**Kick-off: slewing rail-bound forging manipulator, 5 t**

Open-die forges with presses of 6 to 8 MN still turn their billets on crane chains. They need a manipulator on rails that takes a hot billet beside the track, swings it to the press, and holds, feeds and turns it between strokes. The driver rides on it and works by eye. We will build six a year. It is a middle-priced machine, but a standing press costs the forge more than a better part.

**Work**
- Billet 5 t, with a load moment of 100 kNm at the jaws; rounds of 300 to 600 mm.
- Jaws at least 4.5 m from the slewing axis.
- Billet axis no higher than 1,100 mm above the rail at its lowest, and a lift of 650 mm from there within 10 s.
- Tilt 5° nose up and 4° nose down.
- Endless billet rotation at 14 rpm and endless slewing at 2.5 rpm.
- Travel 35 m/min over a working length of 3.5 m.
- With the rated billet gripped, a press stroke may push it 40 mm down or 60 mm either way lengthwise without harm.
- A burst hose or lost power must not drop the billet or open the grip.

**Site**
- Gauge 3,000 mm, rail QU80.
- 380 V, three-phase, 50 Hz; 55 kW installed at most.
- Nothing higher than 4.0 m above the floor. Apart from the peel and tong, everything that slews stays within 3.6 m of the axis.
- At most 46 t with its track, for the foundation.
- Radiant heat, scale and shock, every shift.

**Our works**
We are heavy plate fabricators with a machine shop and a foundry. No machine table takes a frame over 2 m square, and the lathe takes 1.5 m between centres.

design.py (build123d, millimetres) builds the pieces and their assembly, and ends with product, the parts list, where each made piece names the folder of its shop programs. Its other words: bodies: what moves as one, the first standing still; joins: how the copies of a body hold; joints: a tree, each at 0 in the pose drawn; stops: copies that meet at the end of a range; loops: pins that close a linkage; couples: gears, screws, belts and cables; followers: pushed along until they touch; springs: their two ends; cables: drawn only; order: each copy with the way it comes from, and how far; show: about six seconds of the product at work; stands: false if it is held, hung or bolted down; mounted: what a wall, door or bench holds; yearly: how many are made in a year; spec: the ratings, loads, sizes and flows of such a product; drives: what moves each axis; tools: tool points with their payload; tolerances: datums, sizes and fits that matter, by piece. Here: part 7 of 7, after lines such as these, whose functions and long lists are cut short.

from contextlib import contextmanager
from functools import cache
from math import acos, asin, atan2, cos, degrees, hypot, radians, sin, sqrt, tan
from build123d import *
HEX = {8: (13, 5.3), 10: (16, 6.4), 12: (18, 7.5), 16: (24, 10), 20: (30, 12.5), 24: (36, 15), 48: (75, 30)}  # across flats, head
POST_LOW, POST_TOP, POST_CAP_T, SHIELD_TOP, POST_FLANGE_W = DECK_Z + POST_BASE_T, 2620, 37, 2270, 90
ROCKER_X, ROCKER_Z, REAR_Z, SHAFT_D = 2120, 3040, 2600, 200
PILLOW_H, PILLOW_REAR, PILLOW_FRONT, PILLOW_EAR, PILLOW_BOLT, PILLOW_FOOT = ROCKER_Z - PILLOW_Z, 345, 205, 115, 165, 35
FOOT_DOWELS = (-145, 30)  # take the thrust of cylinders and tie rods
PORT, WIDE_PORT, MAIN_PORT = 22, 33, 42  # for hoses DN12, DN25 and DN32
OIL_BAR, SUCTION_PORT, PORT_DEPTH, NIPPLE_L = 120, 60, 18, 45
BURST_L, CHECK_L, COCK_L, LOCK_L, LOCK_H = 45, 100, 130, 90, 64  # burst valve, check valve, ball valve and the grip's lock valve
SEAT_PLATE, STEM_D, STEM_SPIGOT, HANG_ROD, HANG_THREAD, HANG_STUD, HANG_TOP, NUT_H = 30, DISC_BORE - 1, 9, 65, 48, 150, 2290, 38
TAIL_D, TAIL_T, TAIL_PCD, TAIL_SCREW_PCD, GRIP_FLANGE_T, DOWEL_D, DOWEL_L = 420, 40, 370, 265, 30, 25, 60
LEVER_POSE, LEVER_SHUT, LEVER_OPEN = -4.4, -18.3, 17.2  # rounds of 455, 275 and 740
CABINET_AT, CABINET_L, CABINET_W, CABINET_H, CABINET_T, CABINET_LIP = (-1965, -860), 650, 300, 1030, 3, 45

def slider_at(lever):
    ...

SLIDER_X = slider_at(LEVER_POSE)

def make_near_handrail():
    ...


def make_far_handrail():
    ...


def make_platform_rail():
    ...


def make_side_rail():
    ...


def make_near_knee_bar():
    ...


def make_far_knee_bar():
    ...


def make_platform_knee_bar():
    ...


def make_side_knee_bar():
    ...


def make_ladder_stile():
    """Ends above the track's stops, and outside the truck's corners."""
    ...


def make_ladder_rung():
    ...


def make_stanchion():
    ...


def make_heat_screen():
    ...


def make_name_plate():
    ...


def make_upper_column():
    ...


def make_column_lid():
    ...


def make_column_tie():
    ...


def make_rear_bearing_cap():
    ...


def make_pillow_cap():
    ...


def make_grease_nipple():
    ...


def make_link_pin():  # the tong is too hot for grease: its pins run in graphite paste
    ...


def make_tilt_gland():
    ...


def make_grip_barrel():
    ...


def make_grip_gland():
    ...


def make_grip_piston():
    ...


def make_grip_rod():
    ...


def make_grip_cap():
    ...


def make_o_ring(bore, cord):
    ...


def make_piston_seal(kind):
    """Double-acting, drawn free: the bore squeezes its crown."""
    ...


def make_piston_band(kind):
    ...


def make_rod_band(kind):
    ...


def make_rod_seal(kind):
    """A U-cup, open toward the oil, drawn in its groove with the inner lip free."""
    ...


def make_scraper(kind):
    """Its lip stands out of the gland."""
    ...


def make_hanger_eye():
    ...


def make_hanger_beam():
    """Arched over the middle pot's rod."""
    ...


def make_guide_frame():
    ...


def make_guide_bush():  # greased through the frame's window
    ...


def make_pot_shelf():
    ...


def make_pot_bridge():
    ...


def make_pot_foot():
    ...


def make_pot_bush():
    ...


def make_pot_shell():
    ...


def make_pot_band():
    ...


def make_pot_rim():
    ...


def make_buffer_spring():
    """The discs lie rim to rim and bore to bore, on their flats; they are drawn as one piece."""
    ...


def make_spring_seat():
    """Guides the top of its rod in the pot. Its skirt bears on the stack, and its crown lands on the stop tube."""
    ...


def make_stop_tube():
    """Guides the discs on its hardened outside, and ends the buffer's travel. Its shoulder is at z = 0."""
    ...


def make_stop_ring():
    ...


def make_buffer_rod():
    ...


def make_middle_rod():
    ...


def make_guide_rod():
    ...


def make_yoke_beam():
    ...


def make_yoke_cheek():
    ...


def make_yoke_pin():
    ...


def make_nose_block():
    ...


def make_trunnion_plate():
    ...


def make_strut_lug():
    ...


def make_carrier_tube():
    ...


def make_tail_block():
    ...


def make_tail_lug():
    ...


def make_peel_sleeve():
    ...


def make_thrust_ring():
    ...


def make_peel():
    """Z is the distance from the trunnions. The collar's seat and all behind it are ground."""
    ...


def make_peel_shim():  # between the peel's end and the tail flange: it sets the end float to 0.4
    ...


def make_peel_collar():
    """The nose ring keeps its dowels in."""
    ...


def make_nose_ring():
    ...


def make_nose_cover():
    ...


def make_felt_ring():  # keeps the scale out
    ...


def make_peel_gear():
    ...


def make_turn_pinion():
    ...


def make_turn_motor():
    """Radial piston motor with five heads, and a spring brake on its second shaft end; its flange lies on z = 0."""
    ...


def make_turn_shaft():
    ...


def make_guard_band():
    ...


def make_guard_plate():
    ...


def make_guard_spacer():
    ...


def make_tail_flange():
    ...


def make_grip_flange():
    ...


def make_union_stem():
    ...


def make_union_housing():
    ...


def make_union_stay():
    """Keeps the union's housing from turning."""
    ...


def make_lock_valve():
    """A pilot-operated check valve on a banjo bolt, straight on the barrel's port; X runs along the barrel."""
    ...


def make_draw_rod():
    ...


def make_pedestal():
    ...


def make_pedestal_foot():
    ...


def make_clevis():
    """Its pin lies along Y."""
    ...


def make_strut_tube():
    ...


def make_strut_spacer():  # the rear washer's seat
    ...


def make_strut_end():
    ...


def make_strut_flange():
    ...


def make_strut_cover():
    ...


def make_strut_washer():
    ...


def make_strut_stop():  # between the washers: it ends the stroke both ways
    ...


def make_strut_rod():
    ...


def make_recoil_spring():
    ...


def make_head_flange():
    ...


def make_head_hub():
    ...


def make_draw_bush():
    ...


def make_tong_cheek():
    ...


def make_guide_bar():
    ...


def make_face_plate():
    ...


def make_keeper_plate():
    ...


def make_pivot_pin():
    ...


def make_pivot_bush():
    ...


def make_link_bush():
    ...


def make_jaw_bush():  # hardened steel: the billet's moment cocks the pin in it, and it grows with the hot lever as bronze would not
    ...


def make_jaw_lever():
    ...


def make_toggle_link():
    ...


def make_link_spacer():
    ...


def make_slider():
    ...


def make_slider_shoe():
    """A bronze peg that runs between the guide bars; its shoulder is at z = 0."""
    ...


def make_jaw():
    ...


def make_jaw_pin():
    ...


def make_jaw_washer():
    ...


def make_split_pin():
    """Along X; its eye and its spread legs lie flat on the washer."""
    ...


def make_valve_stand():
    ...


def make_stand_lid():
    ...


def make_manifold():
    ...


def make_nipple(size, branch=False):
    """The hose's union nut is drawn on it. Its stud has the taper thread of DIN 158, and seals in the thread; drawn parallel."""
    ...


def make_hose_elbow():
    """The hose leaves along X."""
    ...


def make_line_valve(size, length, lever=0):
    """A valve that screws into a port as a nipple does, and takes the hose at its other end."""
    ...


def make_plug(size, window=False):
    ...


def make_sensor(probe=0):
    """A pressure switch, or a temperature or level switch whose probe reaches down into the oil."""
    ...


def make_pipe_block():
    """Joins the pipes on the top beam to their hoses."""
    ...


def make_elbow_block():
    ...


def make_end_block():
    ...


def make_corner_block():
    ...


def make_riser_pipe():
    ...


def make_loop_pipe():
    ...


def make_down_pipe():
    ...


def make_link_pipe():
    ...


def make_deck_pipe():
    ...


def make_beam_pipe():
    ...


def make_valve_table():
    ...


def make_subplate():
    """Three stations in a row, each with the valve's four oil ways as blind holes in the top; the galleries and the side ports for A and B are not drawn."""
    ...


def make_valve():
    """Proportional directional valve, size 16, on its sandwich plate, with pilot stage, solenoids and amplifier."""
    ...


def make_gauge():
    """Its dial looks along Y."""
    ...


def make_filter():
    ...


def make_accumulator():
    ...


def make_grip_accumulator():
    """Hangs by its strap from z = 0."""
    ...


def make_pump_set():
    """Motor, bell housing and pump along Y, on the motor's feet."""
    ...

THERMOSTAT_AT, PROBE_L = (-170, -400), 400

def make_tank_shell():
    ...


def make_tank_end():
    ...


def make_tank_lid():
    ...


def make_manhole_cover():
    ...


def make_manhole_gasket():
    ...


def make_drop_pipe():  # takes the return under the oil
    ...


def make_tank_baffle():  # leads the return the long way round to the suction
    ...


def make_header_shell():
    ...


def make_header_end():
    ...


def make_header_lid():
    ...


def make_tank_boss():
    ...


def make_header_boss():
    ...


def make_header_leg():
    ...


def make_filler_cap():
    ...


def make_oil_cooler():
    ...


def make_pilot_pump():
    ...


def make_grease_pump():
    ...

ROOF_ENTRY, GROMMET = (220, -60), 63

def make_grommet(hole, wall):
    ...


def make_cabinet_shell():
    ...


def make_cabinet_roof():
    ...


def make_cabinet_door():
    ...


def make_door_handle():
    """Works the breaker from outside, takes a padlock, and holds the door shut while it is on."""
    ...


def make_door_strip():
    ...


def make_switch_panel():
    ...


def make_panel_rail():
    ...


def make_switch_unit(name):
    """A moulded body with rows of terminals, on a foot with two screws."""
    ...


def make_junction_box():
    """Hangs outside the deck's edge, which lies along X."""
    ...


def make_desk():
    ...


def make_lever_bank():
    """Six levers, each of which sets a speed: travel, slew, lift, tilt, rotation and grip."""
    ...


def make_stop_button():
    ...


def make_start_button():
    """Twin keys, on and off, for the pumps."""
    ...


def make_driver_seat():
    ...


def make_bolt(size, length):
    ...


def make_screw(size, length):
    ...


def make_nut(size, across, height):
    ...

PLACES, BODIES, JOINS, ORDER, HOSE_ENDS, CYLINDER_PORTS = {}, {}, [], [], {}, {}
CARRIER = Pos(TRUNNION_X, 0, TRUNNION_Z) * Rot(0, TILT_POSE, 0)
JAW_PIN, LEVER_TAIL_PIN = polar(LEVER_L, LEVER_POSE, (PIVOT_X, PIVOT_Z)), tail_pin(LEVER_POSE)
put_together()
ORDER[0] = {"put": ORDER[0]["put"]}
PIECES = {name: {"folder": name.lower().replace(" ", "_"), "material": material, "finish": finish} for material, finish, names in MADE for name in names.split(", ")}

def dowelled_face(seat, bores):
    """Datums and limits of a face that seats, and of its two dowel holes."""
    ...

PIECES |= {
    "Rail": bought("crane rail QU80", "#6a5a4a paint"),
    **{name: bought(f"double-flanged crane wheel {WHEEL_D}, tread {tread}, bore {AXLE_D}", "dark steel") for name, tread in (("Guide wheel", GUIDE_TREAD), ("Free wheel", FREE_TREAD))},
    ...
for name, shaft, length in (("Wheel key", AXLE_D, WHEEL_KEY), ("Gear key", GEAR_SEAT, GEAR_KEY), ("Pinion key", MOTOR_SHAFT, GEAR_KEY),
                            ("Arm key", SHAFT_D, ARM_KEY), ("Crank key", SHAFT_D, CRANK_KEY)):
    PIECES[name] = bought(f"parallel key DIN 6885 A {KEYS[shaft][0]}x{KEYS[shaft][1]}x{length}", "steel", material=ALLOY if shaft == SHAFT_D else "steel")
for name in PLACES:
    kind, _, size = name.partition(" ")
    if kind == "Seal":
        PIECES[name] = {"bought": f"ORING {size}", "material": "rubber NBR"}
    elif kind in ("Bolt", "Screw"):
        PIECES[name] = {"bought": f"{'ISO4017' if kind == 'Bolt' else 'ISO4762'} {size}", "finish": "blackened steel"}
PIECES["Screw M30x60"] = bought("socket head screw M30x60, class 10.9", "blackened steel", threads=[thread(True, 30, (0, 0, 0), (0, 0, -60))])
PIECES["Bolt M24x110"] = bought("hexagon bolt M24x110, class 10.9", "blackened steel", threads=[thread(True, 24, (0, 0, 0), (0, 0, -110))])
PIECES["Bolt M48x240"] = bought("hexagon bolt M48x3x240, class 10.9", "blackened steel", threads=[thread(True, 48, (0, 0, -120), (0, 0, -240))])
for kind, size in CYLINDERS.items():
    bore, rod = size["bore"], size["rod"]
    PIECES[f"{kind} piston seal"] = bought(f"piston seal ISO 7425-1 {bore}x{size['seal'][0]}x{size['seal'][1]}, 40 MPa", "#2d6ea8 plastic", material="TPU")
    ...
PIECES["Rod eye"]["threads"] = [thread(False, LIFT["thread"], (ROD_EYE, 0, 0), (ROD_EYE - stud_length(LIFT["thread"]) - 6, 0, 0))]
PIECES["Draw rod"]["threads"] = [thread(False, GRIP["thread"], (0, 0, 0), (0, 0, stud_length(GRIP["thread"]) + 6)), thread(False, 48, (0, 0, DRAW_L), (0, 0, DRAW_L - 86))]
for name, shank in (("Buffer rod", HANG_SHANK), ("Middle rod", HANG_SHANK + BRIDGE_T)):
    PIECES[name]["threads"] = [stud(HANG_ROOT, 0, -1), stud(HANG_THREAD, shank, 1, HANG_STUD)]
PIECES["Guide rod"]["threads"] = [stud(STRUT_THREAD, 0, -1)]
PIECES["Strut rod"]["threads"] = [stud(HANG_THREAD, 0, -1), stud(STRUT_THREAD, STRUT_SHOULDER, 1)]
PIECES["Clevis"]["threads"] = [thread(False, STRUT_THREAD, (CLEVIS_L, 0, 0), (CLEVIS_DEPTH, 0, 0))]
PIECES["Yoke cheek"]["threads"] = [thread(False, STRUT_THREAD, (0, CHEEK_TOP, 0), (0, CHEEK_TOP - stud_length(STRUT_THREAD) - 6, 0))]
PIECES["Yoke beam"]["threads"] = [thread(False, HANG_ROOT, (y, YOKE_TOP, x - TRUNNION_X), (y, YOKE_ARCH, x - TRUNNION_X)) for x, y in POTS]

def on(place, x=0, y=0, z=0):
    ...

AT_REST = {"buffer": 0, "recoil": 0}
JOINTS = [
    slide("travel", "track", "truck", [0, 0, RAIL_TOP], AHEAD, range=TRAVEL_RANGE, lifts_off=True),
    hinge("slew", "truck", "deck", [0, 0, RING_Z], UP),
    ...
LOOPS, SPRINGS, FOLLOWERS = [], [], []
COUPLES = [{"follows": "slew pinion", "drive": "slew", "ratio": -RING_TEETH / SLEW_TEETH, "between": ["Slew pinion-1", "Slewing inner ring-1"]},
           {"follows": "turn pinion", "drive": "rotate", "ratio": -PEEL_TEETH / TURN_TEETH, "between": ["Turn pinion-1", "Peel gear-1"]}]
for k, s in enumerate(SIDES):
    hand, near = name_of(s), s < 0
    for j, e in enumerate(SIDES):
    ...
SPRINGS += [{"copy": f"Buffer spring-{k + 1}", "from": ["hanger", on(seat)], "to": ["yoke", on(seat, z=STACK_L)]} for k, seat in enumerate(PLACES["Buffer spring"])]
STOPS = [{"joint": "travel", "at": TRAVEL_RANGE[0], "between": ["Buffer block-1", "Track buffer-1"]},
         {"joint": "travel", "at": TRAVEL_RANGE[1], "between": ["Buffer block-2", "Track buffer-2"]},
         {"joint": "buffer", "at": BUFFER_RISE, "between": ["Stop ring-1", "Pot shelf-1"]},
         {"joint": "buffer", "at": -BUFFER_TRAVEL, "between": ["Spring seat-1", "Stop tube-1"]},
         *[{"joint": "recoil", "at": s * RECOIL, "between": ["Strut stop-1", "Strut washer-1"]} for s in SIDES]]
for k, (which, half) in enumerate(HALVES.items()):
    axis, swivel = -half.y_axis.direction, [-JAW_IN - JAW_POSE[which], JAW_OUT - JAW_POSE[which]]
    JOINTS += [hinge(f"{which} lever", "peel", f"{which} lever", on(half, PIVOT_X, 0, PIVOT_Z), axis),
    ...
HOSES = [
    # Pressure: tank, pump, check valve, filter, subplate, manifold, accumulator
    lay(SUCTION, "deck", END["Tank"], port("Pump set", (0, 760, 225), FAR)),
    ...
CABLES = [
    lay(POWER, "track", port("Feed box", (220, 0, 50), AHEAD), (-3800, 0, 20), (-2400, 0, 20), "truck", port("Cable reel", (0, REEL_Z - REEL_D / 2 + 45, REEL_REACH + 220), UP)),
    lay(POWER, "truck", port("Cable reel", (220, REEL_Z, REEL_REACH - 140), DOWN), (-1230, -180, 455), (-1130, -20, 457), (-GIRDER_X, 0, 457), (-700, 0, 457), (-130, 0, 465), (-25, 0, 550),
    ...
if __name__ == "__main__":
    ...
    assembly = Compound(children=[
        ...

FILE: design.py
        *[at * make_piston_seal("Tilt") for at in PLACES["Tilt piston seal"]],  # Tilt piston seal
        *[at * make_piston_band("Tilt") for at in PLACES["Tilt piston band"]],  # Tilt piston band
        *[at * make_tilt_gland() for at in PLACES["Tilt gland"]],  # Tilt gland
        *[at * make_o_ring(94, 5) for at in PLACES["Seal 94x5"]],  # Seal 94x5
        *[at * make_rod_band("Tilt") for at in PLACES["Tilt rod band"]],  # Tilt rod band
        *[at * make_rod_seal("Tilt") for at in PLACES["Tilt rod seal"]],  # Tilt rod seal
        *[at * make_scraper("Tilt") for at in PLACES["Tilt scraper"]],  # Tilt scraper
        *[at * make_screw(8, 50) for at in PLACES["Screw M8x50"]],  # Screw M8x50
        *[at * make_pillow_cap() for at in PLACES["Pillow cap"]],  # Pillow cap
        *[at * make_bolt(24, 160) for at in PLACES["Bolt M24x160"]],  # Bolt M24x160
        *[at * make_column_tie() for at in PLACES["Column tie"]],  # Column tie
        *[at * make_upper_column() for at in PLACES["Upper column"]],  # Upper column
        *[at * make_column_lid() for at in PLACES["Column lid"]],  # Column lid
        *[at * make_rear_bearing_cap() for at in PLACES["Rear bearing cap"]],  # Rear bearing cap
        *[at * make_bolt(24, 140) for at in PLACES["Bolt M24x140"]],  # Bolt M24x140
        *[at * make_carrier_tube() for at in PLACES["Carrier tube"]],  # Carrier tube
        *[at * make_nose_block() for at in PLACES["Nose block"]],  # Nose block
        *[at * make_tail_block() for at in PLACES["Tail block"]],  # Tail block
        *[at * make_tail_lug() for at in PLACES["Tail lug"]],  # Tail lug
        *[at * make_trunnion_plate() for at in PLACES["Trunnion plate"]],  # Trunnion plate
        *[at * make_strut_lug() for at in PLACES["Strut lug"]],  # Strut lug
        *[at * make_peel_sleeve() for at in PLACES["Peel sleeve"]],  # Peel sleeve
        *[at * make_grease_nipple() for at in PLACES["Grease union"]],  # Grease union
        *[at * make_nipple(PORT) for at in PLACES["Nipple M22"]],  # Nipple M22
        *[at * make_peel() for at in PLACES["Peel"]],  # Peel
        *[at * make_peel_collar() for at in PLACES["Peel collar"]],  # Peel collar
        *[at * make_felt_ring() for at in PLACES["Felt ring"]],  # Felt ring
        *[at * make_nose_cover() for at in PLACES["Nose cover"]],  # Nose cover
        *[at * make_nose_ring() for at in PLACES["Nose ring"]],  # Nose ring
        *[at * make_thrust_ring() for at in PLACES["Thrust ring"]],  # Thrust ring
        *[at * make_bolt(16, 160) for at in PLACES["Bolt M16x160"]],  # Bolt M16x160
        *[at * make_peel_gear() for at in PLACES["Peel gear"]],  # Peel gear
        *[at * make_peel_shim() for at in PLACES["Peel shim"]],  # Peel shim
        *[at * make_tail_flange() for at in PLACES["Tail flange"]],  # Tail flange
        *[at * make_screw(20, 50) for at in PLACES["Screw M20x50"]],  # Screw M20x50
        *[at * make_turn_motor() for at in PLACES["Turn motor"]],  # Turn motor
        *[at * make_turn_shaft() for at in PLACES["Turn motor shaft"]],  # Turn motor shaft
        *[at * make_turn_pinion() for at in PLACES["Turn pinion"]],  # Turn pinion
        *[at * make_grip_barrel() for at in PLACES["Grip barrel"]],  # Grip barrel
        *[at * make_grip_cap() for at in PLACES["Grip cap"]],  # Grip cap
        *[at * make_grip_flange() for at in PLACES["Grip flange"]],  # Grip flange
        *[at * make_grip_rod() for at in PLACES["Grip rod"]],  # Grip rod
        *[at * make_o_ring(59, 6) for at in PLACES["Seal 59x6"]],  # Seal 59x6
        *[at * make_grip_piston() for at in PLACES["Grip piston"]],  # Grip piston
        *[at * make_piston_seal("Grip") for at in PLACES["Grip piston seal"]],  # Grip piston seal
        *[at * make_piston_band("Grip") for at in PLACES["Grip piston band"]],  # Grip piston band
        *[at * make_grip_gland() for at in PLACES["Grip gland"]],  # Grip gland
        *[at * make_o_ring(244, 5) for at in PLACES["Seal 244x5"]],  # Seal 244x5
        *[at * make_rod_band("Grip") for at in PLACES["Grip rod band"]],  # Grip rod band
        *[at * make_rod_seal("Grip") for at in PLACES["Grip rod seal"]],  # Grip rod seal
        *[at * make_draw_rod() for at in PLACES["Draw rod"]],  # Draw rod
        *[at * make_bolt(20, 100) for at in PLACES["Bolt M20x100"]],  # Bolt M20x100
        *[at * make_union_stem() for at in PLACES["Union stem"]],  # Union stem
        *[at * make_union_housing() for at in PLACES["Union housing"]],  # Union housing
        *[at * make_bolt(10, 30) for at in PLACES["Bolt M10x30"]],  # Bolt M10x30
        *[at * make_guard_plate() for at in PLACES["Guard plate"]],  # Guard plate
        *[at * make_guard_band() for at in PLACES["Guard band"]],  # Guard band
        *[at * make_guard_spacer() for at in PLACES["Guard spacer"]],  # Guard spacer
        *[at * make_union_stay() for at in PLACES["Union stay"]],  # Union stay
        *[at * make_bolt(12, 170) for at in PLACES["Bolt M12x170"]],  # Bolt M12x170
        *[at * make_pot_shelf() for at in PLACES["Pot shelf"]],  # Pot shelf
        *[at * make_guide_frame() for at in PLACES["Guide frame"]],  # Guide frame
        *[at * make_hanger_beam() for at in PLACES["Hanger beam"]],  # Hanger beam
        *[at * make_hanger_eye() for at in PLACES["Hanger eye"]],  # Hanger eye
        *[at * make_pot_bridge() for at in PLACES["Pot bridge"]],  # Pot bridge
        *[at * make_guide_bush() for at in PLACES["Guide bush"]],  # Guide bush
        *[at * make_pot_foot() for at in PLACES["Pot foot"]],  # Pot foot
        *[at * make_pot_shell() for at in PLACES["Pot shell"]],  # Pot shell
        *[at * make_pot_band() for at in PLACES["Pot band"]],  # Pot band
        *[at * make_pot_rim() for at in PLACES["Pot rim"]],  # Pot rim
        *[at * make_pot_bush() for at in PLACES["Pot bush"]],  # Pot bush
        *[at * make_stop_tube() for at in PLACES["Stop tube"]],  # Stop tube
        *[at * make_buffer_spring() for at in PLACES["Buffer spring"]],  # Buffer spring
        *[at * make_spring_seat() for at in PLACES["Spring seat"]],  # Spring seat
        *[at * make_bolt(16, 90) for at in PLACES["Bolt M16x90"]],  # Bolt M16x90
        *[at * make_bolt(16, 140) for at in PLACES["Bolt M16x140"]],  # Bolt M16x140
        *[at * make_yoke_beam() for at in PLACES["Yoke beam"]],  # Yoke beam
        *[at * make_yoke_cheek() for at in PLACES["Yoke cheek"]],  # Yoke cheek
        *[at * make_yoke_pin() for at in PLACES["Yoke pin"]],  # Yoke pin
        *[at * make_guide_rod() for at in PLACES["Guide rod"]],  # Guide rod
        *[at * make_buffer_rod() for at in PLACES["Buffer rod"]],  # Buffer rod
        *[at * make_middle_rod() for at in PLACES["Middle rod"]],  # Middle rod
        *[at * make_stop_ring() for at in PLACES["Stop ring"]],  # Stop ring
        *[at * make_nut(HANG_THREAD, HEX[HANG_THREAD][0], NUT_H) for at in PLACES["Nut M48"]],  # Nut M48
        *[at * make_pedestal_foot() for at in PLACES["Pedestal foot"]],  # Pedestal foot
        *[at * make_pedestal() for at in PLACES["Pedestal"]],  # Pedestal
        *[at * make_strut_end() for at in PLACES["Strut end"]],  # Strut end
        *[at * make_strut_spacer() for at in PLACES["Strut spacer"]],  # Strut spacer
        *[at * make_strut_tube() for at in PLACES["Strut tube"]],  # Strut tube
        *[at * make_clevis() for at in PLACES["Clevis"]],  # Clevis
        *[at * make_strut_flange() for at in PLACES["Strut flange"]],  # Strut flange
        *[at * make_strut_rod() for at in PLACES["Strut rod"]],  # Strut rod
        *[at * make_strut_washer() for at in PLACES["Strut washer"]],  # Strut washer
        *[at * make_recoil_spring() for at in PLACES["Recoil spring"]],  # Recoil spring
        *[at * make_strut_stop() for at in PLACES["Strut stop"]],  # Strut stop
        *[at * make_strut_cover() for at in PLACES["Strut cover"]],  # Strut cover
        *[at * make_head_flange() for at in PLACES["Head flange"]],  # Head flange
        *[at * make_head_hub() for at in PLACES["Head hub"]],  # Head hub
        *[at * make_tong_cheek() for at in PLACES["Tong cheek"]],  # Tong cheek
        *[at * make_guide_bar() for at in PLACES["Guide bar"]],  # Guide bar
        *[at * make_draw_bush() for at in PLACES["Draw bush"]],  # Draw bush
        *[at * make_slider() for at in PLACES["Slider"]],  # Slider
        *[at * make_slider_shoe() for at in PLACES["Slider shoe"]],  # Slider shoe
        *[at * make_link_bush() for at in PLACES["Link bush"]],  # Link bush
        *[at * make_link_spacer() for at in PLACES["Link spacer"]],  # Link spacer
        *[at * make_toggle_link() for at in PLACES["Toggle link"]],  # Toggle link
        *[at * make_link_pin() for at in PLACES["Link pin"]],  # Link pin
        *[at * make_jaw_lever() for at in PLACES["Jaw lever"]],  # Jaw lever
        *[at * make_pivot_bush() for at in PLACES["Pivot bush"]],  # Pivot bush
        *[at * make_jaw_bush() for at in PLACES["Jaw bush"]],  # Jaw bush
        *[at * make_pivot_pin() for at in PLACES["Pivot pin"]],  # Pivot pin
        *[at * make_keeper_plate() for at in PLACES["Keeper plate"]],  # Keeper plate
        *[at * make_bolt(24, 110) for at in PLACES["Bolt M24x110"]],  # Bolt M24x110
        *[at * make_bolt(48, 240) for at in PLACES["Bolt M48x240"]],  # Bolt M48x240
        *[at * make_face_plate() for at in PLACES["Face plate"]],  # Face plate
        *[at * make_bolt(20, 90) for at in PLACES["Bolt M20x90"]],  # Bolt M20x90
        *[at * make_jaw() for at in PLACES["Jaw"]],  # Jaw
        *[at * make_jaw_pin() for at in PLACES["Jaw pin"]],  # Jaw pin
        *[at * make_jaw_washer() for at in PLACES["Jaw washer"]],  # Jaw washer
        *[at * make_split_pin() for at in PLACES["Split pin"]],  # Split pin
        *[at * make_valve_stand() for at in PLACES["Valve stand"]],  # Valve stand
        *[at * make_stand_lid() for at in PLACES["Stand lid"]],  # Stand lid
        *[at * make_manifold() for at in PLACES["Manifold"]],  # Manifold
        *[at * make_pipe_block() for at in PLACES["Pipe block"]],  # Pipe block
        *[at * make_beam_pipe() for at in PLACES["Beam pipe"]],  # Beam pipe
        *[at * make_elbow_block() for at in PLACES["Elbow block"]],  # Elbow block
        *[at * make_end_block() for at in PLACES["End block"]],  # End block
        *[at * make_corner_block() for at in PLACES["Corner block"]],  # Corner block
        *[at * make_link_pipe() for at in PLACES["Link pipe"]],  # Link pipe
        *[at * make_loop_pipe() for at in PLACES["Loop pipe"]],  # Loop pipe
        *[at * make_riser_pipe() for at in PLACES["Riser pipe"]],  # Riser pipe
        *[at * make_down_pipe() for at in PLACES["Down pipe"]],  # Down pipe
        *[at * make_deck_pipe() for at in PLACES["Deck pipe"]],  # Deck pipe
        *[at * make_valve_table() for at in PLACES["Valve table"]],  # Valve table
        *[at * make_header_leg() for at in PLACES["Header leg"]],  # Header leg
        *[at * make_tank_shell() for at in PLACES["Tank shell"]],  # Tank shell
        *[at * make_tank_end() for at in PLACES["Tank end"]],  # Tank end
        *[at * make_tank_boss() for at in PLACES["Tank boss"]],  # Tank boss
        *[at * make_header_boss() for at in PLACES["Header boss"]],  # Header boss
        *[at * make_tank_baffle() for at in PLACES["Tank baffle"]],  # Tank baffle
        *[at * make_tank_lid() for at in PLACES["Tank lid"]],  # Tank lid
        *[at * make_drop_pipe() for at in PLACES["Drop pipe"]],  # Drop pipe
        *[at * make_filler_cap() for at in PLACES["Filler cap"]],  # Filler cap
        *[at * make_line_valve(SUCTION_PORT, COCK_L, lever=100) for at in PLACES["Ball valve"]],  # Ball valve
        *[at * make_plug(WIDE_PORT) for at in PLACES["Drain plug"]],  # Drain plug
        *[at * make_plug(WIDE_PORT, window=True) for at in PLACES["Sight glass"]],  # Sight glass
        *[at * make_oil_cooler() for at in PLACES["Oil cooler"]],  # Oil cooler
        *[at * make_bolt(10, 16) for at in PLACES["Bolt M10x16"]],  # Bolt M10x16
        *[at * make_sensor(PROBE_L) for at in PLACES["Thermostat"]],  # Thermostat
        *[at * make_sensor(PROBE_L) for at in PLACES["Level switch"]],  # Level switch
        *[at * make_manhole_gasket() for at in PLACES["Manhole gasket"]],  # Manhole gasket
        *[at * make_manhole_cover() for at in PLACES["Manhole cover"]],  # Manhole cover
        *[at * make_bolt(10, 20) for at in PLACES["Bolt M10x20"]],  # Bolt M10x20
        *[at * make_header_shell() for at in PLACES["Header shell"]],  # Header shell
        *[at * make_header_end() for at in PLACES["Header end"]],  # Header end
        *[at * make_header_lid() for at in PLACES["Header lid"]],  # Header lid
        *[at * make_nipple(WIDE_PORT) for at in PLACES["Nipple M33"]],  # Nipple M33
        *[at * make_nipple(MAIN_PORT) for at in PLACES["Nipple M42"]],  # Nipple M42
        *[at * make_pilot_pump() for at in PLACES["Pilot pump"]],  # Pilot pump
        *[at * make_nipple(PORT, branch=True) for at in PLACES["Hose tee"]],  # Hose tee
        *[at * make_plug(WIDE_PORT) for at in PLACES["Port plug"]],  # Port plug
        *[at * make_line_valve(WIDE_PORT, BURST_L) for at in PLACES["Lift burst valve"]],  # Lift burst valve
        *[at * make_line_valve(PORT, BURST_L) for at in PLACES["Burst valve"]],  # Burst valve
        *[at * make_hose_elbow() for at in PLACES["Hose elbow"]],  # Hose elbow
        *[at * make_lock_valve() for at in PLACES["Lock valve"]],  # Lock valve
        *[at * make_subplate() for at in PLACES["Subplate"]],  # Subplate
        *[at * make_valve() for at in PLACES["Valve"]],  # Valve
        *[at * make_screw(10, 100) for at in PLACES["Screw M10x100"]],  # Screw M10x100
        *[at * make_screw(6, 90) for at in PLACES["Screw M6x90"]],  # Screw M6x90
        *[at * make_gauge() for at in PLACES["Gauge"]],  # Gauge
        *[at * make_sensor() for at in PLACES["Pressure switch"]],  # Pressure switch
        *[at * make_filter() for at in PLACES["Pressure filter"]],  # Pressure filter
        *[at * make_filter() for at in PLACES["Return filter"]],  # Return filter
        *[at * make_grip_accumulator() for at in PLACES["Grip accumulator"]],  # Grip accumulator
        *[at * make_accumulator() for at in PLACES["Accumulator"]],  # Accumulator
        *[at * make_pump_set() for at in PLACES["Pump set"]],  # Pump set
        *[at * make_line_valve(MAIN_PORT, CHECK_L) for at in PLACES["Check valve"]],  # Check valve
        *[at * make_grease_pump() for at in PLACES["Grease pump"]],  # Grease pump
        *[at * make_cabinet_shell() for at in PLACES["Cabinet shell"]],  # Cabinet shell
        *[at * make_door_strip() for at in PLACES["Door strip"]],  # Door strip
        *[at * make_panel_rail() for at in PLACES["Panel rail"]],  # Panel rail
        *[at * make_switch_panel() for at in PLACES["Switch panel"]],  # Switch panel
        *[at * make_cabinet_roof() for at in PLACES["Cabinet roof"]],  # Cabinet roof
        *[at * make_grommet(GROMMET, CABINET_T) for at in PLACES["Grommet"]],  # Grommet
        *[at * make_switch_unit("Breaker") for at in PLACES["Breaker"]],  # Breaker
        *[at * make_switch_unit("Travel breaker") for at in PLACES["Travel breaker"]],  # Travel breaker
        *[at * make_switch_unit("Transformer") for at in PLACES["Transformer"]],  # Transformer
        *[at * make_switch_unit("Contactor") for at in PLACES["Contactor"]],  # Contactor
        *[at * make_switch_unit("Pump starter") for at in PLACES["Pump starter"]],  # Pump starter
        *[at * make_switch_unit("Inverter") for at in PLACES["Inverter"]],  # Inverter
        *[at * make_switch_unit("Motor starter") for at in PLACES["Motor starter"]],  # Motor starter
        *[at * make_switch_unit("Power strip") for at in PLACES["Power strip"]],  # Power strip
        *[at * make_switch_unit("Control strip") for at in PLACES["Control strip"]],  # Control strip
        *[at * make_screw(6, 10) for at in PLACES["Screw M6x10"]],  # Screw M6x10
        *[at * make_cabinet_door() for at in PLACES["Cabinet door"]],  # Cabinet door
        *[at * make_door_handle() for at in PLACES["Door handle"]],  # Door handle
        *[at * make_nut(22, 28, 6) for at in PLACES["Ring nut"]],  # Ring nut
        *[at * make_nut(6, 10, 5.2) for at in PLACES["Nut M6"]],  # Nut M6
        *[at * make_junction_box() for at in PLACES["Junction box"]],  # Junction box
        *[at * make_desk() for at in PLACES["Desk"]],  # Desk
        *[at * make_lever_bank() for at in PLACES["Lever bank"]],  # Lever bank
        *[at * make_start_button() for at in PLACES["Start button"]],  # Start button
        *[at * make_stop_button() for at in PLACES["Stop button"]],  # Stop button
        *[at * make_driver_seat() for at in PLACES["Driver seat"]],  # Driver seat
        *[at * make_name_plate() for at in PLACES["Name plate"]],  # Name plate
        *[at * make_near_handrail() for at in PLACES["Near handrail"]],  # Near handrail
        *[at * make_stanchion() for at in PLACES["Stanchion"]],  # Stanchion
        *[at * make_near_knee_bar() for at in PLACES["Near knee bar"]],  # Near knee bar
        *[at * make_far_handrail() for at in PLACES["Far handrail"]],  # Far handrail
        *[at * make_far_knee_bar() for at in PLACES["Far knee bar"]],  # Far knee bar
        *[at * make_platform_rail() for at in PLACES["Platform rail"]],  # Platform rail
        *[at * make_platform_knee_bar() for at in PLACES["Platform knee bar"]],  # Platform knee bar
        *[at * make_side_rail() for at in PLACES["Side rail"]],  # Side rail
        *[at * make_side_knee_bar() for at in PLACES["Side knee bar"]],  # Side knee bar
        *[at * make_heat_screen() for at in PLACES["Heat screen"]],  # Heat screen
        *[at * make_ladder_stile() for at in PLACES["Ladder stile"]],  # Ladder stile
        *[at * make_ladder_rung() for at in PLACES["Ladder rung"]],  # Ladder rung
    ])

product = {
    "name": "Rail-bound slewing forging manipulator, 5 t",
    "yearly": 6,
    "pieces": PIECES,
    "bodies": BODIES,
    "joins": JOINS,
    "joints": JOINTS,
    "loops": LOOPS,
    "couples": COUPLES,
    "stops": STOPS,
    "springs": SPRINGS,
    "followers": FOLLOWERS,
    # Travel has four motors, lift and tilt two cylinders each, of which one is named and all are rated
    # The cylinders have no brake: load-holding valves lock their oil
    "drives": [  # the hydraulic ones at 12 MPa
        {"joint": "travel", "by": ["Travel motor-1", "Travel motor shaft-1"], "rated": 20000, "peak": 30000, "speed": 690, "brake": True},
        {"joint": "slew", "by": ["Slew drive-1", "Slew pinion-1"], "rated": 75000, "peak": 82000, "speed": 18, "brake": True},
        {"joint": "lift", "by": ["Lift barrel-1", "Lift rod-1"], "rated": 480000, "peak": 482000, "speed": 95, "brake": True},  # on pump and accumulator
        {"joint": "tilt", "by": ["Tilt barrel-1", "Tilt rod-1"], "rated": 188000, "peak": 188400, "speed": 87, "brake": True},  # pushing, as the billet asks
        {"joint": "rotate", "by": ["Turn motor-1", "Turn motor shaft-1"], "rated": 13000, "peak": 14000, "speed": 96, "brake": True},
        {"joint": "grip", "by": ["Grip barrel-1", "Grip rod-1"], "rated": 510000, "peak": 512000, "speed": 65, "brake": True},  # pulling the jaws shut
    ],
    "tools": [{"on": "Jaw-2", "at": on(CARRIER, JAW_PIN[0]), "payload_kg": 5000}],

    "cables": CABLES + HOSES,
    "order": ORDER,
    "tolerances": {
        "Post cap": dowelled_face((ROCKER_X, 0, POST_CAP_T / 2), [(ROCKER_X + x, 0, 0) for x in FOOT_DOWELS]),
        "Pillow block": dowelled_face((0, -PILLOW_H, 0), [(x, DOWEL_L / 4 - PILLOW_H, 0) for x in FOOT_DOWELS]),
        "together": [["Peel", "Peel collar"], ["Peel", "Tail flange"], ["Peel", "Head flange"]],  # their dowel holes are reamed through both
    },
    "stands": False,
    "mounted": [name for name in BODIES["track"] if name.startswith(("Sole plate", "Stop sole", "Feed box"))],
    "show": [
        {"move": {"grip": slider_at(LEVER_OPEN) - SLIDER_X, **AT_REST}, "seconds": 0.6},
        {"move": {"travel": 900, "lift": 270, **AT_REST}, "seconds": 1},
        {"move": {"grip": -60, **AT_REST}, "seconds": 0.6},
        {"move": {"lift": 650, "tilt": 200, **AT_REST}, "seconds": 1},
        {"move": {"rotate": 180, "tilt": 100, "travel": 1500, **AT_REST}, "seconds": 1.2},
        {"move": {"buffer": -50, "recoil": -40}, "seconds": 0.2},
        {"move": AT_REST, "seconds": 0.2},
        {"move": {"slew": 45, "travel": 300, **AT_REST}, "seconds": 1.1},
        {"move": {"slew": 0, "travel": 0, "lift": 0, "tilt": 0, "rotate": 360, "grip": 0, **AT_REST}, "seconds": 1.5},
    ],
    "spec": {
        "grams": 41800000,
        "volts": 380,
        "watts": 55000,
        "flows": [{"of": "oil", "bar": OIL_BAR, "in": on(HOSE_ENDS[inlet], z=-5), "out": on(HOSE_ENDS[outlet], z=-5), "bore": 25}
                  for inlet, outlet in (("pressure loop", "pressure riser"), ("return riser", "return loop"))],
    },
}
